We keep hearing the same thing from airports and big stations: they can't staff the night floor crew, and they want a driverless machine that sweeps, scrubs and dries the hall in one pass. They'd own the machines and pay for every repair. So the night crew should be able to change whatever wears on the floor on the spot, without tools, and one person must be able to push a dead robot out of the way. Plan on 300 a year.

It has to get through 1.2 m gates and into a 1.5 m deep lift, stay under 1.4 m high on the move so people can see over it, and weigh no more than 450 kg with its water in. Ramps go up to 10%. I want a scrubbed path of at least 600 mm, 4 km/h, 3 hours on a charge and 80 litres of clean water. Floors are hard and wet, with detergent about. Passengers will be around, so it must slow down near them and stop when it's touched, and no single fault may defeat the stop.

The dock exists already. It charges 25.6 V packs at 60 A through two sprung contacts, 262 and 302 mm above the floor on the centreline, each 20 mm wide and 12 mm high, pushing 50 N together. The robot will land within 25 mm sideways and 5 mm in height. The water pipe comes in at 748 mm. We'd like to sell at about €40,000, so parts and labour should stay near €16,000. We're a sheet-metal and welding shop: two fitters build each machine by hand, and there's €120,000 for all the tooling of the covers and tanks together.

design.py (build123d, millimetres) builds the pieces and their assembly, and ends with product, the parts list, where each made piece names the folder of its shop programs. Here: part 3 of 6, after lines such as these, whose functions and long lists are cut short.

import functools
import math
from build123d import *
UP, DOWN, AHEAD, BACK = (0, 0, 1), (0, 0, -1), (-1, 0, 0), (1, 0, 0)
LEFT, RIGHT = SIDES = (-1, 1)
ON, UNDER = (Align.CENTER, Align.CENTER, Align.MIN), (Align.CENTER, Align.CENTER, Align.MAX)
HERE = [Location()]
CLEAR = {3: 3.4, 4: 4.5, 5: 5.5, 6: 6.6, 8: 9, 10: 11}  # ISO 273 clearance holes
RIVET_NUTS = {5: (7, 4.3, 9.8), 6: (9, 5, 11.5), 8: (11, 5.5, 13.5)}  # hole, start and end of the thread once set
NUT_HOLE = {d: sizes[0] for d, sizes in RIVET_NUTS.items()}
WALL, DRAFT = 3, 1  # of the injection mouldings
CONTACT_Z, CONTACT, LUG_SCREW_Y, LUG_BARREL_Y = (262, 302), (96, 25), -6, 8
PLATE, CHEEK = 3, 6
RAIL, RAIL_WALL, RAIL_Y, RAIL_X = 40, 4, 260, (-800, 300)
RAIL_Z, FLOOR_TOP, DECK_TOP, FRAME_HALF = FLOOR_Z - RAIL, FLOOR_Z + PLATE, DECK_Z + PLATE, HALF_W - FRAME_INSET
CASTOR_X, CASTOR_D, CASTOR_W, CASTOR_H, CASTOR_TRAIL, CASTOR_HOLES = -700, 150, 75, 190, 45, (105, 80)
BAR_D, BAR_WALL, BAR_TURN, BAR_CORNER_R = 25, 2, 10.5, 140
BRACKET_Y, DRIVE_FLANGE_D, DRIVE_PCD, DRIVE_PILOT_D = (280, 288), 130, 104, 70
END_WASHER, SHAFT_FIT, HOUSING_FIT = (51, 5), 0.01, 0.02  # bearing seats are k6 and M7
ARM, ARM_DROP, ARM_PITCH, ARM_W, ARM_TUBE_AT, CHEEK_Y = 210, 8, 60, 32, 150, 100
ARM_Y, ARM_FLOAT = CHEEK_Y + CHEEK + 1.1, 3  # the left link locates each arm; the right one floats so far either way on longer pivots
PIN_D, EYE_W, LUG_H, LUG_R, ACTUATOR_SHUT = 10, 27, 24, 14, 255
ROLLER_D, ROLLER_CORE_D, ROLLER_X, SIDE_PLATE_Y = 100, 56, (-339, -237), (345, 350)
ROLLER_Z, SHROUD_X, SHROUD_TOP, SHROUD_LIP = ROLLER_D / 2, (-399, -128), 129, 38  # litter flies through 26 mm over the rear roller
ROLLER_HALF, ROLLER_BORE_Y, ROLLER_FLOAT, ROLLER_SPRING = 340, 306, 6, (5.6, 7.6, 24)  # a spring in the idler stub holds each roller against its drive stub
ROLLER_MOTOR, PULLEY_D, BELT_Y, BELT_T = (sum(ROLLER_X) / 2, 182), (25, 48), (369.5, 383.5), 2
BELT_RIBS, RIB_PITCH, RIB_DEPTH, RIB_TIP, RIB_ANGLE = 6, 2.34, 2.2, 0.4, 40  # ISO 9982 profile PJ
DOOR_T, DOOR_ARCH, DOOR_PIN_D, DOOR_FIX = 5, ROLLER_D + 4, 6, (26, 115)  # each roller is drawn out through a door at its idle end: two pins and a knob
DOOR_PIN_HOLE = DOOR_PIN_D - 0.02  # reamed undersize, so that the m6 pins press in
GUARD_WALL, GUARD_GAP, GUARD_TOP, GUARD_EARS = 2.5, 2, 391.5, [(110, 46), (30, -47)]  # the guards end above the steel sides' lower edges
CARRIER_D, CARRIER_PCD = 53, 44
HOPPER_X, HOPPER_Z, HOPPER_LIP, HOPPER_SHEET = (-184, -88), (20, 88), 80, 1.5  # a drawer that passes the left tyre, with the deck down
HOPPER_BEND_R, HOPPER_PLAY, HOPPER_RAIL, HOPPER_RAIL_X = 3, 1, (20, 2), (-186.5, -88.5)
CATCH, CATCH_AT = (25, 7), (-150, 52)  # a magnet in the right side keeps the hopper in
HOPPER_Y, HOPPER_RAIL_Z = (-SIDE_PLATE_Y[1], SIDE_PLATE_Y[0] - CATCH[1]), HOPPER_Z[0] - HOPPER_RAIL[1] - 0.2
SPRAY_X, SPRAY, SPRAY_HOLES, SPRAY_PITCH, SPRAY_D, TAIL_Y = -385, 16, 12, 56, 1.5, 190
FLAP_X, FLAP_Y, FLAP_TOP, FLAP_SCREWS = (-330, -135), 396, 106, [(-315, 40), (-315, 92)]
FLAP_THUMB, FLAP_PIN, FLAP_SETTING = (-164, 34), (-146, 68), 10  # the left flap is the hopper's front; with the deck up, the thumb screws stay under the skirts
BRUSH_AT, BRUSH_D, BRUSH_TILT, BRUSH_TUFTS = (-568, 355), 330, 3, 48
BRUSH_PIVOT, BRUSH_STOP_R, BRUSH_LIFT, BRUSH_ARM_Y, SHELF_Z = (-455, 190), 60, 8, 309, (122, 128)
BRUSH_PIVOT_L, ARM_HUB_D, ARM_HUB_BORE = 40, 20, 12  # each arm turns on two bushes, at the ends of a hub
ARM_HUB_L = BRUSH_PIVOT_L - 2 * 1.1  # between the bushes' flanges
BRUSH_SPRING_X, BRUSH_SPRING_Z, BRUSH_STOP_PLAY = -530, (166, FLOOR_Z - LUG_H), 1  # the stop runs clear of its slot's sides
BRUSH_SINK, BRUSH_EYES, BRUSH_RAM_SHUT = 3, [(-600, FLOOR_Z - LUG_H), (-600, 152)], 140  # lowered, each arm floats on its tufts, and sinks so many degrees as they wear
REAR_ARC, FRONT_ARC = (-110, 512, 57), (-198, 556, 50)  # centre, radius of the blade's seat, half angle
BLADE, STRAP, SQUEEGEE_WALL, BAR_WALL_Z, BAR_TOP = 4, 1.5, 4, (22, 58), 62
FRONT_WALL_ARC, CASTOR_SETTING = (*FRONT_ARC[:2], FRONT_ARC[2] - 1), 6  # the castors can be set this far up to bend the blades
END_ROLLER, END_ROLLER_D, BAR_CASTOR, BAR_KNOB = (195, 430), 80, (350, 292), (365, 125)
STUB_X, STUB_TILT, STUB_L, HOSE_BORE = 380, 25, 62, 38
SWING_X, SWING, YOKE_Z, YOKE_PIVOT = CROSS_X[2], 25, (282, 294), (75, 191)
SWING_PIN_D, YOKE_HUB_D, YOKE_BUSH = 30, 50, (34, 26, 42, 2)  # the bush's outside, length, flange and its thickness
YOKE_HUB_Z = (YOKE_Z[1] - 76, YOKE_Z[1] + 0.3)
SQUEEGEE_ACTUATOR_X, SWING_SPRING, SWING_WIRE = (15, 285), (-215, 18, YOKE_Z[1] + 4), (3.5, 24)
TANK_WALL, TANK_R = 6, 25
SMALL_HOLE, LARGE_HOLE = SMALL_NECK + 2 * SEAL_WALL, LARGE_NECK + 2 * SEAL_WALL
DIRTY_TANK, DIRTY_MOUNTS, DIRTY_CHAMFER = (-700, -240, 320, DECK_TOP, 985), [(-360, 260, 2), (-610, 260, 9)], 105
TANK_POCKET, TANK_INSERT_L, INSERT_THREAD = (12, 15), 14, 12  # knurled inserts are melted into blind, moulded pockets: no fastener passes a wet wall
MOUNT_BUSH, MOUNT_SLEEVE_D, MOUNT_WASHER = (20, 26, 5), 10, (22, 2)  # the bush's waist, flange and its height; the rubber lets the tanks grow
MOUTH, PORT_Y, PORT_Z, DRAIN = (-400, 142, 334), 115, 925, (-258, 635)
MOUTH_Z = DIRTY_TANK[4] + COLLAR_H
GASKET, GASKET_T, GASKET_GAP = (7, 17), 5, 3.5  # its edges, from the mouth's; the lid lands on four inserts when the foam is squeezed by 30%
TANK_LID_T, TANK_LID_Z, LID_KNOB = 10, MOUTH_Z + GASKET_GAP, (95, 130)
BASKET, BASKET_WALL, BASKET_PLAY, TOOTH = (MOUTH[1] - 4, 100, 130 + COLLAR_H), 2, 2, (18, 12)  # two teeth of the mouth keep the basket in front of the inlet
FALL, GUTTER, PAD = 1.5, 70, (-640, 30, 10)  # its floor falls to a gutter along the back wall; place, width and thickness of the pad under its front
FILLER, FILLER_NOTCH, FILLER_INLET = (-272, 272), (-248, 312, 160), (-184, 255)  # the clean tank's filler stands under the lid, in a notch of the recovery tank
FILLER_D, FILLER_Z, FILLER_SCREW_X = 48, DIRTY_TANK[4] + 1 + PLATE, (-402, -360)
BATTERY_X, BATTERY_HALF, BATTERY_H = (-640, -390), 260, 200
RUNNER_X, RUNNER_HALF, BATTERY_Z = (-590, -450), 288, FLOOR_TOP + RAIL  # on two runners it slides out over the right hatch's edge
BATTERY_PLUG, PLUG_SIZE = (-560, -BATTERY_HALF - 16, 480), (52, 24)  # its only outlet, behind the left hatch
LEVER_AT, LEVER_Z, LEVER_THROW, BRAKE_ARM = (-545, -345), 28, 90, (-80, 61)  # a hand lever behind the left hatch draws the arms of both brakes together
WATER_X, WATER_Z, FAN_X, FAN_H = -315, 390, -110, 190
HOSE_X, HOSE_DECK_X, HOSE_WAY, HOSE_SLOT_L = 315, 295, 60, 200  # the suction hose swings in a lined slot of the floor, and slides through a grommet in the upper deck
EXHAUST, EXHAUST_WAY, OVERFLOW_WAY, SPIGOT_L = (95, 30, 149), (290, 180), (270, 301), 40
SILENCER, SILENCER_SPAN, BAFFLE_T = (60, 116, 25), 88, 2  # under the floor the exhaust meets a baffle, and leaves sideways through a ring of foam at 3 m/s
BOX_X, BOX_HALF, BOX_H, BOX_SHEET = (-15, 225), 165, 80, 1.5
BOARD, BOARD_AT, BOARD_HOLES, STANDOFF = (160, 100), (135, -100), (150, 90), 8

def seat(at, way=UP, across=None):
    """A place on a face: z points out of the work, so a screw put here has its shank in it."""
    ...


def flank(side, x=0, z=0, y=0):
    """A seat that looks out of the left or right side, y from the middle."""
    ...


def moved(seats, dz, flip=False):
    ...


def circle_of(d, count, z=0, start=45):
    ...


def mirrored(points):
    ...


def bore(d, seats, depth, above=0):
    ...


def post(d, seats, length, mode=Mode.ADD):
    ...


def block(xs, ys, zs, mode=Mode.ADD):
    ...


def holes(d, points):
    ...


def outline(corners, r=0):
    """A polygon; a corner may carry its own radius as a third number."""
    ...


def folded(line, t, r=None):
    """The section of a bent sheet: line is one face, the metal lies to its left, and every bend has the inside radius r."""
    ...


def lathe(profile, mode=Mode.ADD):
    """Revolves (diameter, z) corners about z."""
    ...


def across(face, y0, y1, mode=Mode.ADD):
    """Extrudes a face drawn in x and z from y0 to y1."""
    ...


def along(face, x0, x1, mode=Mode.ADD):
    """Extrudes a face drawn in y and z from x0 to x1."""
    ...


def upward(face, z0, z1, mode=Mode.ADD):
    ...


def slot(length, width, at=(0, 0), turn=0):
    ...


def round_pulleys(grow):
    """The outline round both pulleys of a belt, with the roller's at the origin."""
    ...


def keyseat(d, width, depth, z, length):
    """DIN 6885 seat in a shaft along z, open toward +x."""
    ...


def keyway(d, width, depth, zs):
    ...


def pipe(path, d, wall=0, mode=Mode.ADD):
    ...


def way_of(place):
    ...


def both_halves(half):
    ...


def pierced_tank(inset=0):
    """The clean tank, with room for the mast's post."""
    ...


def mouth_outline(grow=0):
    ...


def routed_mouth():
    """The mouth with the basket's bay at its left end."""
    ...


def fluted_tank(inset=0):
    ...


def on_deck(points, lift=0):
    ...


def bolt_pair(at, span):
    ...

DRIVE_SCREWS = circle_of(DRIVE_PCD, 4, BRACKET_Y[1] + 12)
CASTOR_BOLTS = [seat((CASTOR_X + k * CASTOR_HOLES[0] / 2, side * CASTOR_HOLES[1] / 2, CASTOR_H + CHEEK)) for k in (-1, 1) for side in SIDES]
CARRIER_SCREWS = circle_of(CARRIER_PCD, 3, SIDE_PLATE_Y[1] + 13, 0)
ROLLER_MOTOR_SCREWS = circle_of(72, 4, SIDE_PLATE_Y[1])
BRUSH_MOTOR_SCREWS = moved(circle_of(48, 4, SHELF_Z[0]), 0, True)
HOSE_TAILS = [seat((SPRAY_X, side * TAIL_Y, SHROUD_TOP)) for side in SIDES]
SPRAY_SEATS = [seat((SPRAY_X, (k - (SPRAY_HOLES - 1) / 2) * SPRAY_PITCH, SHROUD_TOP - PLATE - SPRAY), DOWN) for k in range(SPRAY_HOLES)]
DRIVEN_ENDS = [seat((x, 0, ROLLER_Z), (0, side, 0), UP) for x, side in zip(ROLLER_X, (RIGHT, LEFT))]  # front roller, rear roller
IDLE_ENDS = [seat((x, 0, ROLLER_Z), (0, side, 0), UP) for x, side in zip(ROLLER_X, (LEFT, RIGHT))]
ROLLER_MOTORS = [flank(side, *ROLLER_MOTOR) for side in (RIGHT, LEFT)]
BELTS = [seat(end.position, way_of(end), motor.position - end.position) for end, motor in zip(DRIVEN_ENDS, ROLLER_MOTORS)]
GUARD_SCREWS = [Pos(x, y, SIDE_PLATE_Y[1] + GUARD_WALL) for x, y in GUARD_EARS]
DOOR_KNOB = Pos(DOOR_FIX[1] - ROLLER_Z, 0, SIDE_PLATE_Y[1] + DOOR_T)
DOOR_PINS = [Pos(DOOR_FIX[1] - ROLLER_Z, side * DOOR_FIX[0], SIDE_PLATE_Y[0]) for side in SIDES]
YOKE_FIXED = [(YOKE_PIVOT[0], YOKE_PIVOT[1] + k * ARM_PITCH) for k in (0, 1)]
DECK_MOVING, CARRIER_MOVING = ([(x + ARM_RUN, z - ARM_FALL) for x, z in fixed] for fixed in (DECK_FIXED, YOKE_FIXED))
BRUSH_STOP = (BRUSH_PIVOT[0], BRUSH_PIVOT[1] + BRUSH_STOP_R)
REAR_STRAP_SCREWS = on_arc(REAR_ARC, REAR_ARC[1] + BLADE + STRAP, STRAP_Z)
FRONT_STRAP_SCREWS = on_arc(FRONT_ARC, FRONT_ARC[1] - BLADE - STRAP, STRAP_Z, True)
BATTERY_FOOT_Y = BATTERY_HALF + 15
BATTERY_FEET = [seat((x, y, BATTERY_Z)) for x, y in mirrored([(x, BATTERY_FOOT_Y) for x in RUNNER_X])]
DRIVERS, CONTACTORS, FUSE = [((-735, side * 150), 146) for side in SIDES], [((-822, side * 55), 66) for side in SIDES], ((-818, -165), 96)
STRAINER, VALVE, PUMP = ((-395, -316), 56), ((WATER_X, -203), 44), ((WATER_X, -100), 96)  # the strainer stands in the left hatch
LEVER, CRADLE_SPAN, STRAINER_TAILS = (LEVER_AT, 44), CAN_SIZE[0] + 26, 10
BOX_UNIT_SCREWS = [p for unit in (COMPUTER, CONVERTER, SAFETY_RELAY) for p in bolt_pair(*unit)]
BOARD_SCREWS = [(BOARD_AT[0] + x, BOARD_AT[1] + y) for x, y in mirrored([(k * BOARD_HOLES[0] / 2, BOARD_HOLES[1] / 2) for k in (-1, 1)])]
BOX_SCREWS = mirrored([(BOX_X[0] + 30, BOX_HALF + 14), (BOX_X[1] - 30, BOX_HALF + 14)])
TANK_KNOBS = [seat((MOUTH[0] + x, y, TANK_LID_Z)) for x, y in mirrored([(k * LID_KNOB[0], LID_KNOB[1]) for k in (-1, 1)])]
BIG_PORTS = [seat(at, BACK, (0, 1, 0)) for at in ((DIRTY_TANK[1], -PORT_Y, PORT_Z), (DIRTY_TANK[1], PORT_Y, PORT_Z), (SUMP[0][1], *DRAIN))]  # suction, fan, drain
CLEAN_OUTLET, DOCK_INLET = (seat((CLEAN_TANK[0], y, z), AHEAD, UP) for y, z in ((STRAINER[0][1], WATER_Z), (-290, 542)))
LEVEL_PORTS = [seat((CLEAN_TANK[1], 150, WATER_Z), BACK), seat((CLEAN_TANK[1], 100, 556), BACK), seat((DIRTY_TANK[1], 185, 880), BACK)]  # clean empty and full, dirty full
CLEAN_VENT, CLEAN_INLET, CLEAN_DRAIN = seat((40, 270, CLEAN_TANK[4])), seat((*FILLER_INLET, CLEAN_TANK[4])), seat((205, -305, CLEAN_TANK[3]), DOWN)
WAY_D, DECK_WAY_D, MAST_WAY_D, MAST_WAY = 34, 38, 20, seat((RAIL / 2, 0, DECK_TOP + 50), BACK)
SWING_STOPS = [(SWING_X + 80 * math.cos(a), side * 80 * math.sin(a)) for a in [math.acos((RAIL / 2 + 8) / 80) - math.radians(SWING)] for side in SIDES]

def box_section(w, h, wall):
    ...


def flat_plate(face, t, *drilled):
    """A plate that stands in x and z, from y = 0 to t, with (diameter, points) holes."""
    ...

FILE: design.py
# ---- Parallel arms

def make_arm_link():
    return flat_plate(slot(ARM + ARM_W, ARM_W, (ARM / 2, 0)), CHEEK, (12, [(0, 0), (ARM, 0)]))


def make_arm_tube():
    with BuildPart() as tube:
        with BuildSketch(Plane.XZ.offset(ARM_Y)):
            Circle(BAR_D / 2)
            Circle(BAR_D / 2 - BAR_WALL, mode=Mode.SUBTRACT)
        extrude(amount=-2 * ARM_Y - ARM_FLOAT)
    return tube.part


def tower(pivots, foot):
    x, top = pivots[1]
    return flat_plate(outline([(x - 26, foot), (x + 44, foot), (x + 14, top + 16, 10), (x - 16, top + 16, 10)]), CHEEK, (8, pivots))


def make_deck_tower():
    return tower(DECK_MOVING, SHROUD_TOP)


def make_carrier_tower():
    return tower(CARRIER_MOVING, BAR_TOP + CHEEK)


# ---- Scrub deck

def make_deck_shroud():
    x0, x1 = SHROUD_X
    with BuildPart() as shroud:
        across(folded([(x1, HOPPER_Z[1] + HOPPER_PLAY), (x1, SHROUD_TOP), (x0, SHROUD_TOP), (x0, SHROUD_LIP)], PLATE), -SIDE_PLATE_Y[0], SIDE_PLATE_Y[0])
        bore(10, HOSE_TAILS, PLATE)
    return shroud.part


def make_spray_bar():
    """Lies under the shroud, shut at its ends by the deck's sides; it wets the whole front roller."""
    with BuildPart() as bar:
        across(Pos(SPRAY_X, SHROUD_TOP - PLATE - SPRAY / 2) * box_section(SPRAY, SPRAY, 2), -SIDE_PLATE_Y[0], SIDE_PLATE_Y[0])
        bore(10.2, moved(HOSE_TAILS, -PLATE), 3)
        bore(SPRAY_D, SPRAY_SEATS, 3)
    return bar.part


def on_side(frame, seats):
    """Where seats of a frame that looks sideways lie in x and z."""
    return [(p.X, p.Z) for p in ((frame * place).position for place in seats)]


def deck_side(k):
    """The side that drives roller k and has the door of the other; the left one is notched for the hopper, the right one holds its catch."""
    (x0, x1), (mx, mz), driven, idle = SHROUD_X, ROLLER_MOTOR, DRIVEN_ENDS[k], IDLE_ENDS[1 - k]
    (a, b), low, top = HOPPER_RAIL_X, HOPPER_RAIL_Z, HOPPER_Z[1] + HOPPER_PLAY
    threads = on_side(BELTS[k], GUARD_SCREWS)
    with BuildSketch() as shape:
        add(outline([(x0, SHROUD_LIP, 4), (x0 + 14, low, 4), (b + 12, low, 4), (b + 12, low + 34, 20), (x1 + 8, SHROUD_TOP, 4), (mx + 50, SHROUD_TOP, 8), (mx + 50, mz + 50, 30), (mx - 50, mz + 50, 30),
                     (mx - 50, SHROUD_TOP, 8), (x0, SHROUD_TOP, 4)]))
        add(slot(DOOR_ARCH + 2 * ROLLER_Z, DOOR_ARCH, (idle.position.X, 0), 90), mode=Mode.SUBTRACT)
        if way_of(driven).Y < 0:
            add(outline([(a, 0), (b, 0), (b, low + HOPPER_RAIL[0]), (x1 + 1, top), (a, top)]), mode=Mode.SUBTRACT)
        else:
            threads.append(CATCH_AT)
    return flat_plate(shape.sketch, SIDE_PLATE_Y[1] - SIDE_PLATE_Y[0], (29, on_side(driven, HERE)), (5, threads + on_side(idle, [DOOR_KNOB])), (40.4, [ROLLER_MOTOR]),
                      (4, on_side(driven, CARRIER_SCREWS)), (CLEAR[6], on_side(ROLLER_MOTORS[k], ROLLER_MOTOR_SCREWS)), (DOOR_PIN_HOLE, on_side(idle, DOOR_PINS)))


def make_left_deck_side():
    return deck_side(1)


def make_right_deck_side():
    return deck_side(0)


def make_roller_door():
    """Drawn with x up, about the roller's axis."""
    top, half = SHROUD_TOP - ROLLER_Z - 2, DOOR_ARCH / 2 - 2
    with BuildPart() as door:
        with BuildSketch(Plane.XY.offset(SIDE_PLATE_Y[1])):
            add(outline(both_halves([(-30, half), (30, half), (top, DOOR_FIX[0] + 9)]), 6))
            holes(29, [(0, 0)])
            for d, seats in ((4, CARRIER_SCREWS), (CLEAR[5], [DOOR_KNOB]), (DOOR_PIN_D + 0.2, DOOR_PINS)):
                holes(d, [tuple(s.position)[:2] for s in seats])
        extrude(amount=DOOR_T)
    return door.part


def guard_body(inset=0):
    y, top = SIDE_PLATE_Y[1] - inset, GUARD_TOP + GUARD_WALL - inset
    grow = BELT_T + GUARD_GAP + GUARD_WALL - inset
    with BuildPart() as body:
        add(Solid.make_loft([Pos(0, 0, z) * round_pulleys(grow + (GUARD_TOP - z) * math.tan(math.radians(DRAFT))).outer_wire() for z in (y, top)], ruled=True))
        fillet(body.edges().group_by(Axis.Z)[-1], 5 - inset)
    return body.part


def make_belt_guard():
    y = SIDE_PLATE_Y[1]
    with BuildPart() as guard:
        add(guard_body())
        for x, reach in GUARD_EARS:
            upward(slot(abs(reach) + 14, 14, (x, reach / 2), 90), y, y + GUARD_WALL)
        add(guard_body(GUARD_WALL), mode=Mode.SUBTRACT)
        bore(CLEAR[5], GUARD_SCREWS, GUARD_WALL)
    return guard.part


def make_bearing_carrier():
    y = SIDE_PLATE_Y[1]
    with BuildPart() as carrier:
        lathe([(36, y), (CARRIER_D, y), (CARRIER_D, y + 13), (29, y + 13), (29, y + 11), (35 - HOUSING_FIT, y + 11), (35 - HOUSING_FIT, y + 0.5)])  # seat of a 6202 bearing
        bore(CLEAR[4], CARRIER_SCREWS, 13)
    return carrier.part


IDLER_Y, STUB_SEAT, PULLEY_Y = ROLLER_BORE_Y + ROLLER_FLOAT, 15 + SHAFT_FIT, (SIDE_PLATE_Y[1] + 11, BELT_Y[1] + 1.5)
ROLLER_KEY, PULLEY_KEY = (18, 6, 3.5, 328, 25), (14, 5, 3, 372, 16)
MOTOR_PULLEY_BORE, ROLLER_PULLEY_BORE = (12, 4, 1.8), (14, 5, 2.3)  # bore, width and depth of the DIN 6885 keyway


def roller_stub(start, y, end, seat_profile, keys, spring=False):
    with BuildPart() as stub:
        lathe([(0, start), (16, start), (18, start + 1), (18, y), (STUB_SEAT, y), *seat_profile, (5, end), (5, end - 13), (0, end - 13)])
        for key in keys:
            keyseat(*key)
        if spring:
            bore(math.ceil(ROLLER_SPRING[1]), [seat((0, 0, start), DOWN)], ROLLER_SPRING[2] - ROLLER_FLOAT)
    return stub.part


def make_drive_stub():
    end = PULLEY_Y[1] - 1
    return roller_stub(ROLLER_BORE_Y, SIDE_PLATE_Y[1], end, [(STUB_SEAT, PULLEY_Y[0] - 0.3), (13.98, PULLEY_Y[0] - 0.3), (13.98, end - 0.5), (13, end)], [ROLLER_KEY, PULLEY_KEY])


def make_idler_stub():
    end = PULLEY_Y[0] + DOOR_T - 0.3
    return roller_stub(IDLER_Y, SIDE_PLATE_Y[1] + DOOR_T, end, [(STUB_SEAT, end - 0.5), (14, end)], [ROLLER_KEY], True)


GROOVE_Y = [sum(BELT_Y) / 2 + (k - (BELT_RIBS - 1) / 2) * RIB_PITCH for k in range(BELT_RIBS)]


def pulley(d, shaft, key, depth):
    (y0, y1), rim = PULLEY_Y, BELT_Y[0] - 1.5
    mouth = RIB_TIP / 2 + RIB_DEPTH * math.tan(math.radians(RIB_ANGLE / 2))
    grooves = [corner for y in GROOVE_Y for corner in ((d, y - mouth), (d - 2 * RIB_DEPTH, y - RIB_TIP / 2), (d - 2 * RIB_DEPTH, y + RIB_TIP / 2), (d, y + mouth))]
    with BuildPart() as wheel:
        lathe([(shaft, y0), (21, y0), (21, rim), (d, rim), *grooves, (d, y1), (shaft, y1)])
        keyway(shaft, key, depth, (y0, y1))
    return wheel.part


def make_motor_pulley():
    return pulley(PULLEY_D[0], *MOTOR_PULLEY_BORE)


def make_roller_pulley():
    return pulley(PULLEY_D[1], *ROLLER_PULLEY_BORE)


def hopper_line(lip):
    """The pan's outside; its back leans forward to pass the tyre."""
    (x0, x1), (z0, z1) = HOPPER_X, HOPPER_Z
    return [(x0, lip), (x0, z0), (x1, z0), (SHROUD_X[1] - 1, z1)]


def make_hopper_pan():
    with BuildPart() as pan:
        across(folded(hopper_line(HOPPER_LIP), HOPPER_SHEET, HOPPER_BEND_R), HOPPER_Y[0] + PLATE, HOPPER_Y[1] - PLATE)
        bore(3, [seat((sum(HOPPER_X) / 2, 80 * k, HOPPER_Z[0] + HOPPER_SHEET)) for k in range(-3, 4)], HOPPER_SHEET)  # drains
    return pan.part


def make_hopper_end():
    radii = (2, HOPPER_BEND_R + HOPPER_SHEET, HOPPER_BEND_R + HOPPER_SHEET, 0)
    return flat_plate(outline([(*corner, r) for corner, r in zip(hopper_line(HOPPER_Z[1]), radii)]), PLATE)


def make_hopper_rail():
    leg, t = HOPPER_RAIL
    with BuildPart() as rail:
        across(outline([(0, 0), (leg, 0), (leg, t), (t, t), (t, leg), (0, leg)]), -sum(SIDE_PLATE_Y) / 2, sum(SIDE_PLATE_Y) / 2)
    return rail.part


def make_flap_spacer():
    with BuildPart() as spacer:
        lathe([(0, SIDE_PLATE_Y[1]), (16, SIDE_PLATE_Y[1]), (16, FLAP_Y), (6, FLAP_Y), (6, FLAP_Y - 18), (0, FLAP_Y - 18)])
    return spacer.part


def make_flap_pin():
    """Its tip ends inside the rubber."""
    d, tip = CLEAR[6] - 0.2, FLAP_Y + PLATE + BLADE - 1
    with BuildPart() as pin:
        lathe([(0, SIDE_PLATE_Y[1]), (16, SIDE_PLATE_Y[1]), (16, FLAP_Y), (d, FLAP_Y), (d, tip - 1), (d - 2, tip), (0, tip)])
    return pin.part


def flap_outline(low):
    return outline([(FLAP_X[0], low), (FLAP_X[1], low), (FLAP_X[1], FLAP_TOP), (FLAP_X[0], FLAP_TOP)], 6)


def make_flap_holder():
    return flat_plate(flap_outline(22), PLATE, (5, FLAP_SCREWS), (CLEAR[6], [FLAP_THUMB, FLAP_PIN]))


def make_deck_flap():
    """Slotted, so that it can be set up as the rollers wear."""
    with BuildSketch() as shape:
        add(flap_outline(3))
        for d, points in ((CLEAR[5], FLAP_SCREWS), (CLEAR[6], [FLAP_THUMB, FLAP_PIN])):
            with Locations(*[(x, z - FLAP_SETTING / 2) for x, z in points]):
                SlotCenterToCenter(FLAP_SETTING, d, rotation=90, mode=Mode.SUBTRACT)
    return flat_plate(shape.sketch, BLADE)


# ---- Side brush arms

def make_brush_cheek():
    (x, z), nose = BRUSH_PIVOT, BRUSH_AT[0] - 48
    top, start = BRUSH_STOP[1] + 17, 90 - BRUSH_SINK + math.degrees((BRUSH_STOP_PLAY - 0.05) / BRUSH_STOP_R)
    with BuildSketch() as shape:
        add(outline([(nose, SHELF_Z[0] + 2, 4), (x - 60, SHELF_Z[0] + 6, 20), (x + 18, z - 14, 14), (x + 16, top, 12), (x - 26, top, 12), (x - 40, z, 30), (nose, z - 22, 15)]))
        SlotArc(CenterArc(BRUSH_PIVOT, BRUSH_STOP_R, start, BRUSH_SINK + BRUSH_LIFT + 1), PIN_D + 2 * BRUSH_STOP_PLAY, mode=Mode.SUBTRACT)  # its rear end stops a worn brush
    return flat_plate(shape.sketch, CHEEK, (ARM_HUB_D + 0.4, [BRUSH_PIVOT]), (8, [(BRUSH_SPRING_X, BRUSH_SPRING_Z[0]), BRUSH_EYES[1]]))


def make_brush_arm_hub(inside=ARM_HUB_BORE):
    """It is reamed for its bushes once it is welded into the cheek."""
    d, length, mouth = ARM_HUB_D, ARM_HUB_L, ARM_HUB_BORE + 1
    lead_in = (mouth - inside) / 2
    with BuildPart() as hub:
        lathe([(mouth, 0), (d - 1, 0), (d, 0.5), (d, length - 0.5), (d - 1, length), (mouth, length), (inside, length - lead_in), (inside, lead_in)])
    return hub.part


def make_brush_shelf():
    with BuildPart() as shelf:
        with BuildSketch(Plane.XY.offset(SHELF_Z[0])):
            inner = BRUSH_ARM_Y + CHEEK - BRUSH_AT[1]
            add(outline([(-33, inner), (33, inner), (33, 34, 25), (-33, 34, 25)]))
            holes(28.4, [(0, 0)])
            holes(CLEAR[5], [tuple(s.position)[:2] for s in BRUSH_MOTOR_SCREWS])
        extrude(amount=SHELF_Z[1] - SHELF_Z[0])
    return shelf.part


# ---- Squeegee

def make_yoke_plate():
    x, edge, (nose, half, _), (stop_x, stop_y) = YOKE_PIVOT[0], CHEEK_Y + CHEEK, SWING_SPRING, SWING_STOPS[1]
    with BuildPart() as plate:
        with BuildSketch(Plane.XY.offset(YOKE_Z[0])):
            add(outline(both_halves([(nose - 13, half + 12, 10), (nose + 32, half + 12, 20), (stop_x, stop_y + 16, 20), (x - 40, edge), (x + 22, edge, 4)])))
            holes(YOKE_HUB_D + 0.4, [(SWING_X, 0)])
            holes(8, mirrored([SWING_SPRING[:2]]) + SWING_STOPS)
        extrude(amount=YOKE_Z[1] - YOKE_Z[0])
    return plate.part


def make_yoke_hub():
    (z0, z1), d, inside = YOKE_HUB_Z, YOKE_HUB_D, YOKE_BUSH[0]
    with BuildPart() as hub:
        lathe([(inside + 1, z0), (d - 1, z0), (d, z0 + 0.5), (d, z1 - 0.5), (d - 1, z1), (inside + 1, z1), (inside, z1 - 0.5), (inside, z0 + 0.5)])
    return hub.part


def make_yoke_cheek():
    x, z = YOKE_PIVOT
    return flat_plate(outline([(x - 14, z - 14, 10), (x + 14, z - 14, 10), (x + 18, YOKE_Z[0]), (x - 36, YOKE_Z[0])]), CHEEK, (8, YOKE_FIXED))


def make_carrier_plate():
    x0, (kx, ky) = CARRIER_MOVING[0][0] - 30, BAR_KNOB
    with BuildPart() as plate:
        with BuildSketch(Plane.XY.offset(BAR_TOP)):
            add(outline(both_halves([(x0, CHEEK_Y + 12, 8), (kx - 50, ky + 22, 20), (kx + 22, ky + 22, 15), (kx + 22, 50, 10), (kx - 40, 36, 10)])))
            with Locations(*mirrored([(kx + 20, ky)])):
                SlotCenterToCenter(40, CLEAR[8], mode=Mode.SUBTRACT)  # open to the rear: a bar that snags pulls out from under its knobs
        extrude(amount=CHEEK)
    return plate.part


def arc_point(arc, r, angle):
    return Vector(arc[0] + r * math.cos(math.radians(angle)), r * math.sin(math.radians(angle)))


def arc_edge(arc, r):
    return Edge.make_three_point_arc(*(arc_point(arc, r, k * arc[2]) for k in (-1, 0, 1)))


def between_arcs(a, b):
    return Face(Wire([a, Edge.make_line(a @ 1, b @ 1), b, Edge.make_line(b @ 0, a @ 0)]))


def make_squeegee_top():
    with BuildPart() as top:
        with BuildSketch(Plane.XY.offset(BAR_WALL_Z[1])):
            add(between_arcs(arc_edge(REAR_ARC, REAR_ARC[1]), arc_edge(FRONT_ARC, FRONT_ARC[1])))
            for x, y in mirrored([END_ROLLER, BAR_CASTOR]):
                turn = math.degrees(math.atan2(y, x - REAR_ARC[0]))
                root = arc_point(REAR_ARC, REAR_ARC[1] - 6, turn)
                with Locations(Location((x, y), turn)):
                    reach = (Vector(x, y) - root).length
                    add(outline([(-reach, -16), (16, -16, 14), (16, 16, 14), (-reach, 16)]))
            holes(8, mirrored([END_ROLLER]))
            holes(NUT_HOLE[8], mirrored([BAR_KNOB]))
            holes(CLEAR[10], mirrored([BAR_CASTOR]))
            holes(HOSE_BORE - 4, [(STUB_X, 0)])
        extrude(amount=BAR_TOP - BAR_WALL_Z[1])
    return top.part


def arc_strip(arc, r0, r1, zs, d, seats, notches=()):
    with BuildPart() as strip:
        upward(between_arcs(arc_edge(arc, r1), arc_edge(arc, r0)), *zs)
        bore(d, seats, 12, 2)
        for angle, width, height in notches:
            with Locations(Pos(arc[0], 0, 0) * Rot(0, 0, angle) * Pos(r0, 0, 0)):
                Box(20, width, 2 * height, mode=Mode.SUBTRACT)
    return strip.part


BLADE_NOTCHES = [((k - 3.5) * FRONT_ARC[2] / 4, 6, 12) for k in range(8)]  # angle, width and height; they let the water in
STRAP_SPAN = (BAR_WALL_Z[0] + 4, BAR_WALL_Z[1] - 2)


def make_rear_wall():
    return arc_strip(REAR_ARC, REAR_ARC[1] - SQUEEGEE_WALL, REAR_ARC[1], BAR_WALL_Z, 4, REAR_STRAP_SCREWS)


def make_front_wall():
    return arc_strip(FRONT_WALL_ARC, FRONT_ARC[1], FRONT_ARC[1] + SQUEEGEE_WALL, BAR_WALL_Z, 4, FRONT_STRAP_SCREWS)


def make_rear_blade():
    return arc_strip(REAR_ARC, REAR_ARC[1], REAR_ARC[1] + BLADE, (0, BAR_WALL_Z[1]), CLEAR[4], REAR_STRAP_SCREWS)


def make_front_blade():
    return arc_strip(FRONT_ARC, FRONT_ARC[1] - BLADE, FRONT_ARC[1], (0, BAR_WALL_Z[1]), CLEAR[4], FRONT_STRAP_SCREWS, BLADE_NOTCHES)


def make_rear_strap():
    return arc_strip(REAR_ARC, REAR_ARC[1] + BLADE, REAR_ARC[1] + BLADE + STRAP, STRAP_SPAN, CLEAR[4], REAR_STRAP_SCREWS)


def make_front_strap():
    return arc_strip(FRONT_ARC, FRONT_ARC[1] - BLADE - STRAP, FRONT_ARC[1] - BLADE, STRAP_SPAN, CLEAR[4], FRONT_STRAP_SCREWS)


def make_hose_stub():
    with BuildPart() as stub:
        with BuildSketch(Plane.XY.offset(-20)):
            Circle(HOSE_BORE / 2)
            Circle(HOSE_BORE / 2 - 1.5, mode=Mode.SUBTRACT)
        extrude(amount=STUB_L + 20)
        split(bisect_by=Plane(Rot(0, STUB_TILT, 0)))
    return stub.part


def make_end_roller():
    with BuildPart() as roller:
        lathe([(PIN_D + 0.1, 0), (END_ROLLER_D - 10, 0), (END_ROLLER_D, 5), (END_ROLLER_D, 19.5), (END_ROLLER_D - 10, 24.5), (PIN_D + 0.1, 24.5)])
    return roller.part


# ---- Tanks, air way and electronics

CLEAN_HOLES, CLEAN_PORTS = [CLEAN_OUTLET, CLEAN_DRAIN, *LEVEL_PORTS[:2]], [CLEAN_INLET, CLEAN_VENT, DOCK_INLET]


def make_clean_tank():
    with BuildPart() as tank:
        add(pierced_tank())
        add(pierced_tank(TANK_WALL), mode=Mode.SUBTRACT)
        bore(SMALL_HOLE, CLEAN_HOLES, TANK_WALL + 1)
        bore(LARGE_HOLE, CLEAN_PORTS, TANK_WALL + 1)
    return tank.part


def make_recovery_tank():
    with BuildPart() as tank:
        add(fluted_tank())
        add(fluted_tank(TANK_WALL), mode=Mode.SUBTRACT)
        upward(routed_mouth(), MOUTH_Z - 10, MOUTH_Z + 1, Mode.SUBTRACT)
        bore(LARGE_HOLE, BIG_PORTS, TANK_WALL + 1)
        bore(SMALL_HOLE, LEVEL_PORTS[2:], TANK_WALL + 1)
    return tank.part


def make_tank_pad():
    x, width, t = PAD
    with BuildPart() as pad:
        upward(outline(both_halves([(x + k * width / 2, DIRTY_TANK[2] - TANK_R) for k in (-1, 1)])), DECK_TOP, DECK_TOP + t)
    return pad.part


def make_filler_plate():
    with BuildPart() as plate:
        with BuildSketch(Plane.XY.offset(FILLER_Z - PLATE)):
            add(slot(FILLER[0] - FILLER_SCREW_X[0] + 40, 40, ((FILLER[0] + FILLER_SCREW_X[0]) / 2, FILLER[1])))
            with Locations(FILLER):
                Circle(FILLER_D / 2 + 10)
            holes(FILLER_D + 0.5, [FILLER])
            holes(CLEAR[6], [(x, FILLER[1]) for x in FILLER_SCREW_X])
        extrude(amount=PLATE)
    return plate.part


def make_tank_gasket():
    with BuildPart() as gasket:
        upward(mouth_outline(GASKET[1]), TANK_LID_Z - GASKET_T, TANK_LID_Z)
        upward(mouth_outline(GASKET[0]), TANK_LID_Z - GASKET_T, TANK_LID_Z, Mode.SUBTRACT)
    return gasket.part


def make_tank_lid():
    x, _, width = MOUTH
    with BuildPart() as lid:
        with BuildSketch(Plane.XY.offset(TANK_LID_Z)):
            with Locations((x, 0)):
                RectangleRounded(2 * LID_KNOB[0] + 36, width + 2 * GASKET[1] + 16, 50)
            holes(CLEAR[6], [tuple(s.position)[:2] for s in TANK_KNOBS])
        extrude(amount=TANK_LID_T)
    return lid.part


def basket_body(inset=0):
    with BuildPart() as body:
        with BuildSketch(Plane.XY.offset(MOUTH_Z + BASKET_WALL)):
            with Locations((MOUTH[0], -PORT_Y)):
                RectangleRounded(BASKET[0] - 2 * inset, BASKET[1] - 2 * inset, 16 - inset)
        extrude(amount=BASKET[2] - inset, dir=DOWN, taper=DRAFT)
        fillet(body.edges().group_by(Axis.Z)[0], 5 - inset)
    return body.part


BASKET_INLET = seat((MOUTH[0] + BASKET[0] / 2 - 8, -PORT_Y, PORT_Z), BACK)
INLET_REACH = DIRTY_TANK[1] - MOUTH[0] - BASKET[0] / 2 + (MOUTH_Z + BASKET_WALL - PORT_Z) * math.tan(math.radians(DRAFT)) + 0.5  # the inlet hose bears on the basket


def basket_notch():
    """The air leaves here, above the inlet."""
    with BuildPart() as notch:
        across(outline([(MOUTH[0] + x, MOUTH_Z + z) for x, z in ((-44, 10), (-40, -46), (40, -46), (44, 10))], 6), -PORT_Y, BASKET[1] / 2 + 8 - PORT_Y)
    return notch.part


def make_debris_basket():
    top = MOUTH_Z
    with BuildPart() as basket:
        add(basket_body())
        with BuildSketch(Plane.XY.offset(top)):
            with Locations((MOUTH[0], -PORT_Y)):
                RectangleRounded(BASKET[0] + 16, BASKET[1] + 8, 22)
        extrude(amount=BASKET_WALL)
        add(basket_body(BASKET_WALL), mode=Mode.SUBTRACT)
        with Locations((MOUTH[0], -PORT_Y, top - BASKET[2])):
            with GridLocations(16, 0, 8, 1):
                Box(4, 76, 12, mode=Mode.SUBTRACT)
        post(HOSE_BORE, [BASKET_INLET], 10, Mode.SUBTRACT)
        add(basket_notch(), mode=Mode.SUBTRACT)
    return basket.part


BOX_FLOOR = DECK_TOP + 2
BOX_WAYS = [seat((BOX_X[0], y, BOX_FLOOR + 52), AHEAD) for y in (-120, -60, 60, 120)] + [seat((BOX_X[1], 120, BOX_FLOOR + 52), BACK)]


def make_exhaust_baffle():
    with BuildPart() as baffle:
        with BuildSketch():
            Circle(SILENCER[1] / 2)
            holes(CLEAR[5], bolt_pair((0, 0), SILENCER_SPAN))
        extrude(amount=BAFFLE_T)
    return baffle.part


def make_exhaust_foam():
    inside, outside, height = SILENCER
    with BuildPart() as ring:
        with BuildSketch():
            Circle(outside / 2)
            holes(inside, [(0, 0)])
            holes(MOUNT_SLEEVE_D, bolt_pair((0, 0), SILENCER_SPAN))
        extrude(amount=height)
    return ring.part


def make_electronics_tray():
    (x0, x1), top = BOX_X, DECK_TOP + BOX_H
    with BuildPart() as tray:
        across(folded([(x0, top), (x0, DECK_TOP), (x1, DECK_TOP), (x1, top)], BOX_FLOOR - DECK_TOP), -BOX_HALF + 1, BOX_HALF - 1)
        bore(CLEAR[5], on_deck(BOX_UNIT_SCREWS, 2), 2)
        bore(4.2, on_deck(BOARD_SCREWS, 2), 2)
        bore(WAY_D, BOX_WAYS, 2)
    return tray.part


def make_electronics_cover():
    y, top, t = BOX_HALF + BOX_SHEET, DECK_TOP + BOX_H + BOX_SHEET, BOX_SHEET
    with BuildPart() as cover:
        along(folded([(y + 24, DECK_TOP + t), (y, DECK_TOP + t), (y, top + 2), (-y, top + 2), (-y, DECK_TOP + t), (-y - 24, DECK_TOP + t)], t), *BOX_X)
        bore(CLEAR[5], on_deck(BOX_SCREWS, t), t)
        for k in range(8):
            across(slot(36, 6, (BOX_X[0] + 50 + 20 * k, DECK_TOP + BOX_H / 2), 90), -y - 5, y + 5, Mode.SUBTRACT)  # vents
    return cover.part


def make_controller_board():
    with BuildPart() as board:
        with BuildSketch():
            Rectangle(*BOARD)
            with GridLocations(*BOARD_HOLES, 2, 2):
                Circle(1.6, mode=Mode.SUBTRACT)
        extrude(amount=1.6)
    return board.part


# ---- Standard parts

HEADS = {3: (5.5, 2.5), 4: (7, 3), 5: (8.5, 4), 6: (10, 5), 8: (13, 6), 10: (16, 8)}  # ISO 4762 head and key
NUTS = {4: (7, 3.2, 5), 5: (8, 4.7, 6.2), 8: (13, 6.8, 9.2), 10: (16, 8.4, 11.4)}  # ISO 10511 flats, hexagon and whole height
THIN_NUT = {8: 4, 10: 5}  # ISO 4035 height


def sold_as(part, name):
    part.label = name
    return part


def hexagon(flats, z0, z1, mode=Mode.ADD):
    upward(outline([(flats / math.sqrt(3) * math.cos(k * math.pi / 3), flats / math.sqrt(3) * math.sin(k * math.pi / 3)) for k in range(6)]), z0, z1, mode)

@functools.cache
def make_cap_screw(d, length):
    head, key = HEADS[d]
    with BuildPart() as screw:
        lathe([(0, -length), (d - 1, -length), (d, 0.5 - length), (d, 0), (head, 0), (head, 0.9 * d), (head - 0.2 * d, d), (0, d)])
        hexagon(key, 0.45 * d, d, Mode.SUBTRACT)
    return sold_as(screw.part, f"ISO4762 M{d}x{length}")


@functools.cache
def make_button_screw(d, length):
    with BuildPart() as screw:
        lathe([(0, -length), (d - 1, -length), (d, 0.5 - length), (d, 0), (1.9 * d, 0), (1.9 * d, 0.1 * d), (1.5 * d, 0.38 * d), (0.9 * d, 0.55 * d), (0, 0.55 * d)])
        hexagon(0.6 * d, 0.15 * d, d, Mode.SUBTRACT)
    return sold_as(screw.part, f"ISO7380 M{d}x{length}")


@functools.cache
def make_hex_bolt(d, length):
    with BuildPart() as bolt:
        lathe([(0, -length), (d - 1.2, -length), (d, 0.6 - length), (d, 0), (0, 0)])
        hexagon(NUTS[d][0], 0, 0.64 * d)
    return sold_as(bolt.part, f"ISO4017 M{d}x{length}")


@functools.cache
def make_lock_nut(d):
    with BuildPart() as nut:
        hexagon(NUTS[d][0], 0, NUTS[d][1])
        post(0.88 * NUTS[d][0], HERE, NUTS[d][2])
        bore(d, [Pos(0, 0, 20)], 20)
    return sold_as(nut.part, f"ISO10511 M{d}")


@functools.cache
def make_thin_nut(d=8):
    with BuildPart() as nut:
        hexagon(NUTS[d][0], 0, THIN_NUT[d])
        bore(d, [Pos(0, 0, THIN_NUT[d])], THIN_NUT[d])
    return sold_as(nut.part, f"ISO4035 M{d}")


def make_dowel(d, length):
    with BuildPart() as dowel:
        lathe([(0, 0), (0.8 * d, 0), (d, 0.1 * d), (d, length - 0.1 * d), (0.8 * d, length), (0, length)])
    return sold_as(dowel.part, f"ISO2338 {d}x{length}")


def make_thumb_screw(d, length):
    """DIN 653, low and knurled."""
    with BuildPart() as screw:
        lathe([(0, -length), (d, -length), (d, 0), (4 * d, 0), (4 * d, d - 1, 0.5), (0, d - 1)])
    return screw.part


@functools.cache
def make_rivet_nut(d):
    """As set: its small head sunk flush, its neck folded to a collar behind the sheet."""
    hole, start, end = RIVET_NUTS[d]
    sheet, collar = RAIL_WALL if d == 8 else PLATE, 1.35 * hole
    with BuildPart() as nut:
        lathe([(d + 0.6, 0), (hole, 0), (hole, -sheet), (collar, -sheet), (collar, -start), (hole, -start), (hole, -end), (d, -end), (d, -start), (d + 0.6, -start)])
    return nut.part


@functools.cache
def make_ring(inside, outside, z0, z1):
    """Washer, bearing ring, seal, insert or standoff."""
    with BuildPart() as ring:
        lathe([(inside, z0), (outside, z0), (outside, z1), (inside, z1)])
    return ring.part


AXLE_BEARING, ROLLER_BEARING = (25, 33.6, 52, 15), (15, 21.4, 35, 11)  # 6205 and 6202: bore, inner ring, outside, width
BALL_SHARE = 0.3  # a ball's diameter, of the outside less the bore


def make_inner_race(bore_d, land, outside, width):
    """Inner ring of a deep-groove ball bearing, with its balls drawn as one ring."""
    with BuildPart() as race:
        lathe([(bore_d, 0), (land, 0), (land, width), (bore_d, width)])
        with Locations((0, 0, width / 2)):
            Torus((bore_d + outside) / 4, BALL_SHARE * (outside - bore_d) / 2)
    return race.part


def make_outer_race(bore_d, land, outside, width):
    """Outer ring with its groove and both seals."""
    with BuildPart() as race:
        lathe([(land + 0.2, 0), (outside, 0), (outside, width), (land + 0.2, width)])
        with Locations((0, 0, width / 2)):
            Torus((bore_d + outside) / 4, BALL_SHARE * (outside - bore_d) / 2 + 0.2, mode=Mode.SUBTRACT)
    return race.part


@functools.cache
def make_shoulder_screw(length):
    """ISO 7379, 10 mm shoulder, M8; the shoulder stands on z = 0."""
    with BuildPart() as screw:
        lathe([(0, -13), (7, -13), (8, -12.5), (8, 0), (PIN_D - 0.03, 0), (PIN_D - 0.03, length), (16, length), (16, length + 7), (0, length + 7)])
        hexagon(5, length + 3, length + 7, Mode.SUBTRACT)
    return screw.part


@functools.cache
def make_bush(d, outside, length, flange, t):
    """Flanged polymer bush, as sold oversize for a reamed hole and 0.2 short of its nominal length; the flange lies under z = 0."""
    with BuildPart() as bush:
        lathe([(d + 0.04, -t), (flange, -t), (flange, 0), (outside + 0.04, 0), (outside + 0.04, length - 0.2 - t), (d + 0.04, length - 0.2 - t)])
    return bush.part


def make_key(d, width, depth, z, length):
    with BuildPart() as key:
        along(slot(length, width, (0, z), 90), d / 2 - depth, d / 2 - depth + min(width, 7))
    return key.part


def make_tank_insert():
    d, length = TANK_POCKET[0], TANK_INSERT_L
    with BuildPart() as insert:
        lathe([(6, 0), (d, 0), (d, -length), (0, -length), (0, -INSERT_THREAD), (6, -INSERT_THREAD)])
    return insert.part


def make_mount_bush():
    """Its waist fills the hole in the plate, and its flange lies under it."""
    waist, flange, height = MOUNT_BUSH
    with BuildPart() as bush:
        lathe([(MOUNT_SLEEVE_D, -PLATE), (waist, -PLATE), (waist, 0), (flange, 0), (flange, height), (MOUNT_SLEEVE_D, height)])
    return bush.part


def make_star_knob(d, length):
    size = 5 * d + 2 * (d < 8)
    with BuildPart() as knob:
        lathe([(0, -length), (d, -length), (d, 0), (2.3 * d, 0), (2.3 * d, 1.6 * d), (size, 2.2 * d), (size, 3.3 * d, 3), (0, 3.3 * d)])
        bore(0.3 * size, circle_of(1.1 * size, 7, 4 * d), 3 * d)
    return knob.part


def make_pull_spring(length, wire=1.6, d=11):
    """Extension spring along x, with an eye at each end that lies round a 10 mm shoulder."""
    eye = (PIN_D + wire) / 2
    with BuildPart() as spring:
        with Locations((0, 0, 0), (length, 0, 0)):
            Torus(eye, wire / 2)
        post(wire - 0.2, [seat((eye, 0, 0), BACK)], length - 2 * eye)
        post(d, [seat((24, 0, 0), BACK)], length - 48)
    return spring.part


# ---- Bought drives

def make_drive_gearbox():
    y = BRACKET_Y[0]
    with BuildPart() as box:
        lathe([(16, 190), (90, 190), (90, y - 12), (DRIVE_FLANGE_D - 2, y - 12), (DRIVE_FLANGE_D - 2, y), (DRIVE_PILOT_D, y), (DRIVE_PILOT_D, y - 5), (40.2, y - 5), (40.2, 228), (16, 228)])
        bore(10, moved(DRIVE_SCREWS, -20), 12)
    return box.part


def make_drive_output():
    with BuildPart() as hollow:
        lathe([(0, 232), (12.2, 232), (12.2, 228.2), (40, 228.2), (40, 274), (20, 274), (20, 234), (0, 234)])
        keyway(20, 6, 2.8, (236, 275))
    return hollow.part


def make_drive_stator():
    with BuildPart() as stator:
        lathe([(12.1, 72), (90, 72, 4), (90, 190), (12.1, 190), (12.1, 178), (47, 178), (47, 84), (12.1, 84)])
        block((-58, -40), (-15, 15), (150, 186))  # terminal box
    return stator.part


def make_drive_rotor():
    with BuildPart() as rotor:
        lathe([(0, 24), (12, 24), (12, 85), (46, 85), (46, 177), (12, 177), (12, 231.8), (0, 231.8)])
    return rotor.part


def make_drive_brake():
    with BuildPart() as brake:
        lathe([(12.2, 36), (87, 36, 2), (87, 58), (80, 58), (80, 64), (87, 64), (87, 72), (12.2, 72)])
        block((BRAKE_ARM[0] - 8, -36), (-7, 7), (BRAKE_ARM[1] - 2.5, BRAKE_ARM[1] + 2.5))  # its release arm, drawn fixed
        bore(3, [Pos(BRAKE_ARM[0], 0, BRAKE_ARM[1] + 3)], 6)
    return brake.part


def make_drive_encoder():
    with BuildPart() as encoder:
        lathe([(0, 18), (50, 18, 3), (50, 36), (12.2, 36), (12.2, 23), (0, 23)])
    return encoder.part


def make_castor_plate():
    with BuildPart() as plate:
        upward(outline(both_halves([(-70, 55), (70, 55)]), 10), -5, 0)
        lathe([(20.2, -5), (90, -5), (90, -15), (20.2, -15)])
        bore(CLEAR[10], [Pos(-CASTOR_X, 0, -CASTOR_H - CHEEK) * s for s in CASTOR_BOLTS], 5)
    return plate.part


CASTOR_AXLE = (CASTOR_TRAIL, CASTOR_D / 2 - CASTOR_H)


def make_castor_fork():
    x, z = CASTOR_AXLE
    with BuildPart() as fork:
        lathe([(0, -5.2), (20, -5.2), (20, -15.1), (92, -15.1), (92, -21), (0, -21)])
        across(outline([(-30, -21), (36, -21), (x + 18, z - 16, 14), (x - 18, z - 16, 14)]), -CASTOR_W / 2 - 7, CASTOR_W / 2 + 7)
        block((-60, 100), (-CASTOR_W / 2 - 1, CASTOR_W / 2 + 1), (-200, -27), Mode.SUBTRACT)
        post(16, [seat((x, -CASTOR_W / 2 - 12, z), (0, 1, 0))], CASTOR_W + 24)
    return fork.part


def make_plain_wheel(d, width, axle):
    with BuildPart() as wheel:
        lathe([(axle + 0.1, -width / 2), (d, -width / 2, width / 8), (d, width / 2, width / 8), (axle + 0.1, width / 2)])
    return wheel.part


def make_actuator_case():
    with BuildPart() as case:
        upward(slot(82, 44, (-19, 0)), 20, 50)
        post(34, [Pos(-38, 0, 50)], 50)
        post(33, [Pos(0, 0, 50)], ACTUATOR_SHUT - 76)
        across(outline([(-11, -11, 10), (11, -11, 10), (11, 20), (-11, 20)]), -EYE_W / 2, EYE_W / 2)
        bore(PIN_D + 0.2, [flank(RIGHT, y=20)], 40)
        bore(20.2, [Pos(0, 0, ACTUATOR_SHUT)], ACTUATOR_SHUT - 50)
    return case.part


def make_actuator_rod():
    with BuildPart() as rod:
        post(20, [Pos(0, 0, 52 - ACTUATOR_SHUT)], ACTUATOR_SHUT - 64)
        across(outline([(-11, -13), (11, -13), (11, 11, 10), (-11, 11, 10)]), -EYE_W / 2, EYE_W / 2)
        bore(PIN_D + 0.2, [flank(RIGHT, y=20)], 40)
    return rod.part


def ram_eye(reach):
    """A flat eye that fits a 10 mm shoulder, with its shank toward reach."""
    across(slot(abs(reach) + 8, 16, (0, (reach - math.copysign(8, reach)) / 2), 90), -4.8, 4.8)
    bore(PIN_D + 0.2, [flank(RIGHT, y=5)], 10)


def make_brush_lift_case():
    with BuildPart() as case:
        ram_eye(30)
        upward(slot(42, 20, (-11, 0)), 20, 70)
        post(20, [Pos(0, 0, 70)], BRUSH_RAM_SHUT - 96)
        bore(9.2, [Pos(0, 0, BRUSH_RAM_SHUT)], BRUSH_RAM_SHUT - 34)
    return case.part


def make_brush_lift_rod():
    with BuildPart() as rod:
        ram_eye(-18)
        post(9, [Pos(0, 0, 36 - BRUSH_RAM_SHUT)], BRUSH_RAM_SHUT - 46)
    return rod.part


def make_roller_motor():
    y = SIDE_PLATE_Y[0]
    with BuildPart() as motor:
        lathe([(0, y - 190), (100, y - 190, 8), (100, y), (40, y), (40, y + 3), (12.1, y + 3), (12.1, y - 20), (61, y - 20), (61, y - 160), (0, y - 160)])
        bore(6, moved(ROLLER_MOTOR_SCREWS, -5), 14)
    return motor.part


def make_roller_rotor():
    y, end = SIDE_PLATE_Y[0], PULLEY_Y[1] - 1
    with BuildPart() as rotor:
        lathe([(0, y - 159), (60, y - 159), (60, y - 21), (12, y - 21), (12, y + 4), (15, y + 4), (15, PULLEY_Y[0]), (12, PULLEY_Y[0]), (12, end), (5, end), (5, end - 12), (0, end - 12)])
        block((4, 7.5), (-2, 2), (PULLEY_Y[0] + 2, end - 2))  # its key
    return rotor.part


def make_belt():
    with BuildPart() as belt:  # only its back is drawn, not its ribs
        for grow, mode in ((BELT_T, Mode.ADD), (0.02, Mode.SUBTRACT)):
            upward(round_pulleys(grow), BELT_Y[0] + 0.15, BELT_Y[1] - 0.15, mode)
    return belt.part


def make_roller_brush():
    end = ROLLER_HALF
    with BuildPart() as roller:
        half = [(0, ROLLER_BORE_Y), (18.1, ROLLER_BORE_Y), (18.1, end), (ROLLER_CORE_D, end), (ROLLER_CORE_D, end - 3), (ROLLER_D, end - 3)]
        lathe(half + [(d, -y) for d, y in half[::-1]])
        with Locations(*circle_of(ROLLER_D, 12, 0, 15)):
            Box(ROLLER_D - ROLLER_CORE_D - 4, 8, 2 * end, mode=Mode.SUBTRACT)  # between the rows of bristles
        for side in SIDES:
            keyway(18, 6, 2.8, (side * ROLLER_BORE_Y, side * end))
    return roller.part


def make_brush_motor():
    z = SHELF_Z[1]
    with BuildPart() as motor:
        lathe([(12.1, z - 3), (28, z - 3), (28, z), (62, z), (62, z + 55), (58, z + 55), (58, z + 145, 5), (0, z + 145), (0, z + 20), (12.1, z + 20)])
        bore(5, moved(BRUSH_MOTOR_SCREWS, SHELF_Z[0] - z), 10)
    return motor.part


BRUSH_HUB_Z = (84, 92, 114)  # underside, shaft's end, top


def make_brush_shaft():
    z = BRUSH_HUB_Z[1]
    with BuildPart() as shaft:
        lathe([(6, z), (12, z), (12, SHELF_Z[1] + 19.8), (0, SHELF_Z[1] + 19.8), (0, z + 15), (6, z + 15)])
        block((5, 7), (-7, 7), (z, BRUSH_HUB_Z[2] + 2), Mode.SUBTRACT)
    return shaft.part


def make_side_brush():
    """The tufts are drawn as the floor bends them; free, they reach 8 mm lower."""
    low, floor, top = BRUSH_HUB_Z
    with BuildPart() as brush:
        lathe([(CLEAR[6], low), (84, low), (84, low + 8), (56, top - 6), (26, top - 6), (26, top), (12.05, top), (12.05, floor), (CLEAR[6], floor)])
        block((5.03, 8), (-5, 5), (floor, top))
        root, tip = Vector(34, 0, low + 7), Vector(BRUSH_D / 2 - 4, 0, 5.4)
        tuft = Plane(root, z_dir=tip - root) * Solid.make_cone(1.9, 6.5, (tip - root).length)
        add([Rot(0, 0, 360 * k / BRUSH_TUFTS) * tuft for k in range(BRUSH_TUFTS)])
    return brush.part


def make_bar_castor_fork():
    z = BAR_WALL_Z[1] - CASTOR_SETTING - THIN_NUT[10]
    with BuildPart() as fork:
        block((-10, 10), (-12, 12), (12, z))
        block((-11, 11), (-9, 9), (10, 43), Mode.SUBTRACT)
        post(6, [seat((0, -12, 20), (0, 1, 0))], 24)
        post(10, [Pos(0, 0, z)], BAR_TOP + 12 - z)
    return fork.part


def make_castor_knob():
    with BuildPart() as knob:
        lathe([(10, 0), (20, 0), (20, 8), (46, 12), (46, 24, 4), (0, 24), (0, 20), (10, 20)])
        bore(12, circle_of(52, 6, 25), 20)
    return knob.part


def make_fan_case():
    with BuildPart() as fan:
        lathe([(0, 0), (100, 0), (100, 118), (145, 118, 6), (145, 178, 10), (70, 178), (70, FAN_H), (HOSE_BORE, FAN_H), (HOSE_BORE, FAN_H + 25),
               (HOSE_BORE - 3, FAN_H + 25), (HOSE_BORE - 3, 172), (132, 172), (132, 126), (10.1, 126), (10.1, 20), (0, 20)])
        for place in circle_of(172, 3, 0, 90):
            with Locations(place * Pos(-16, 0, 0)):
                Box(52, 20, 4, align=ON)
            bore(CLEAR[6], [place * Pos(0, 0, 4)], 4)
        post(40, [seat(EXHAUST, AHEAD)], 55)
        bore(132, [Pos(0, 0, 172)], 46)
        bore(34, [seat(EXHAUST, BACK)], 60)
    return fan.part


def grommet_profile(d, t):
    """For a hole of diameter d in a sheet t thick."""
    return [(d - 3, -t - 2), (d - 1, -t - 2), (d + 1, -t), (d, -t), (d, 0), (d + 2.5, 0), (d + 2.5, 1.5), (d - 3, 1.5)]


def make_grommet(d, t):
    with BuildPart() as grommet:
        lathe(grommet_profile(d, t))
    return grommet.part


def make_slot_trim():
    straight = HOSE_SLOT_L - HOSE_WAY
    section = Plane.XZ.offset(-straight / 2) * outline([(d / 2, z) for d, z in grommet_profile(HOSE_WAY, PLATE)])
    with BuildPart() as trim:
        revolve(section, Axis((0, straight / 2, 0), UP), 180)
        extrude(section, amount=straight, dir=(0, -1, 0))
        add(trim.part.rotate(Axis.Z, 180))
    return trim.part


def make_fan_elbow():
    with BuildLine() as path:
        FilletPolyline((DIRTY_TANK[1] + SPIGOT_L - 24, PORT_Y, PORT_Z), (FAN_X, PORT_Y, PORT_Z), (FAN_X, PORT_Y, DECK_TOP + FAN_H + 1), radius=60)
    with BuildPart() as elbow:
        pipe(path.wire(), HOSE_BORE + 8, 4)
    return elbow.part


def make_hose_clip(d):
    with BuildPart() as clip:
        lathe([(d, -4.5), (d + 1.4, -4.5), (d + 1.4, 4.5), (d, 4.5)])
        post(9, [seat((d / 2 + 4.8, -10, 0), (0, 1, 0))], 22)
    return clip.part


def make_fan_rotor():
    with BuildPart() as rotor:
        lathe([(0, 20.2), (10, 20.2), (10, 130), (124, 130), (124, 133), (20, 133), (0, 150)])
        with Locations(*[p * Rot(0, 0, 35) for p in circle_of(76, 8, 132)]):
            Box(46, 2, 30, align=ON)
    return rotor.part


# ---- Bought supply, sensors and fittings

def footed(span, length, width, height, r=4):
    """A unit's case on a foot with two screw holes."""
    upward(slot(span + 16, 16, turn=90), 0, PLATE)
    upward(outline(both_halves([(-length / 2, width / 2), (length / 2, width / 2)]), r), 0, height)
    bore(CLEAR[5], [Pos(0, side * span / 2, PLATE) for side in SIDES], PLATE)


def barb(place, length=16, d=11):
    post(d, [place], length)
    bore(d - 3, moved([place], length), length)


def plug_outline(grow):
    return outline(both_halves([(k * (PLUG_SIZE[0] / 2 + grow), PLUG_SIZE[1] / 2 + grow) for k in (-1, 1)]), 4 + grow)


PLUG_SEAT = seat(BATTERY_PLUG, AHEAD, UP)


def make_battery():
    middle, grip = sum(BATTERY_X) / 2, BATTERY_Z + BATTERY_H / 2
    with BuildPart() as battery:
        upward(outline(both_halves([(x, BATTERY_HALF) for x in BATTERY_X]), 10), BATTERY_Z, BATTERY_Z + BATTERY_H)
        for x in RUNNER_X:
            block((x - 14, x + 14), (-BATTERY_FOOT_Y - 12, BATTERY_FOOT_Y + 12), (BATTERY_Z, BATTERY_Z + PLATE))
        bore(CLEAR[8], moved(BATTERY_FEET, PLATE), PLATE)
        block((middle - 70, middle + 70), (BATTERY_HALF, BATTERY_HALF + 42), (grip - 8, grip + 8))  # its handle
        block((middle - 58, middle + 58), (BATTERY_HALF, BATTERY_HALF + 30), (grip - 8, grip + 8), Mode.SUBTRACT)
        extrude(PLUG_SEAT * plug_outline(5), amount=70, dir=BACK)
        extrude(PLUG_SEAT * plug_outline(0), amount=30, dir=BACK, mode=Mode.SUBTRACT)
    return battery.part


def make_battery_plug():
    with BuildPart() as plug:
        upward(plug_outline(0.02), -28, 0)
        upward(plug_outline(3), 0, 50)
    return plug.part


def make_cable_lug():
    reach = LUG_BARREL_Y - LUG_SCREW_Y
    with BuildPart() as lug:
        upward(slot(reach + 12, 12, (reach / 2, 0)), 0, PLATE)
        post(9, [Pos(reach, 0, 0)], 20)
        bore(5.3, [Pos(0, 0, PLATE)], PLATE)
    return lug.part


def make_lever_base():
    with BuildPart() as base:
        footed(LEVER[1], 60, 26, LEVER_Z + 22)
        block((-6, 40), (-5.2, 5.2), (LEVER_Z - 6, 80), Mode.SUBTRACT)
        bore(19, [flank(RIGHT, 0, LEVER_Z, 5.2)], 10.4)
        post(8, [flank(RIGHT, 0, LEVER_Z, -6)], 12)
    return base.part


def make_brake_lever():
    with BuildPart() as lever:
        post(18, [flank(RIGHT, 0, LEVER_Z, -5)], 10)
        block((0, 50), (-5, 5), (LEVER_Z - 6, LEVER_Z + 6))
        post(18, [seat((44, 0, LEVER_Z), BACK)], 70)
        bore(8.1, [flank(RIGHT, 0, LEVER_Z, 5)], 10)
    return lever.part


def make_motor_driver():
    with BuildPart() as driver:
        footed(DRIVERS[0][1], 96, 128, 38)
        with Locations((0, 0, 38)):
            with GridLocations(64, 22, 2, 5):
                Box(14, 14, 10, align=ON)
    return driver.part


def make_contactor():
    with BuildPart() as contactor:
        footed(CONTACTORS[0][1], 50, 50, 62, 20)
        post(8, [Pos(0, side * 13, 62) for side in SIDES], 14)
    return contactor.part


def make_fuse_holder():
    with BuildPart() as fuse:
        footed(FUSE[1], 34, 80, 30)
        post(8, [Pos(0, side * 28, 30) for side in SIDES], 12)
    return fuse.part


PORT_H, PORT_OFF = WATER_Z - FLOOR_TOP, 14


def make_strainer():
    tails = [seat((22, side * STRAINER_TAILS, PORT_H), BACK) for side in SIDES]
    with BuildPart() as strainer:
        footed(STRAINER[1], 44, 40, 90, 8)
        for tail in tails:
            barb(tail)
        block((-34, 5), (-5, 5), (90, 98))  # the shut-off lever
        bore(8, tails, 22)
        bore(24, [Pos(0, 0, PORT_H + 20)], 50)
    return strainer.part


def make_water_valve():
    with BuildPart() as valve:
        footed(VALVE[1], 48, 26, 60)
        post(26, [Pos(0, 0, 60)], 34)
        for side in SIDES:
            barb(flank(side, PORT_OFF, PORT_H, 13))
        bore(8, [flank(RIGHT, PORT_OFF, PORT_H, 13)], 26)
    return valve.part


def make_water_pump():
    with BuildPart() as pump:
        footed(PUMP[1], 66, 76, 62, 8)
        post(58, [Pos(0, 0, 62)], 80)
        barb(flank(LEFT, PORT_OFF, PORT_H, 38))
        for side in SIDES:
            barb(seat((0, side * 10, 0), DOWN), d=8.5)
    return pump.part
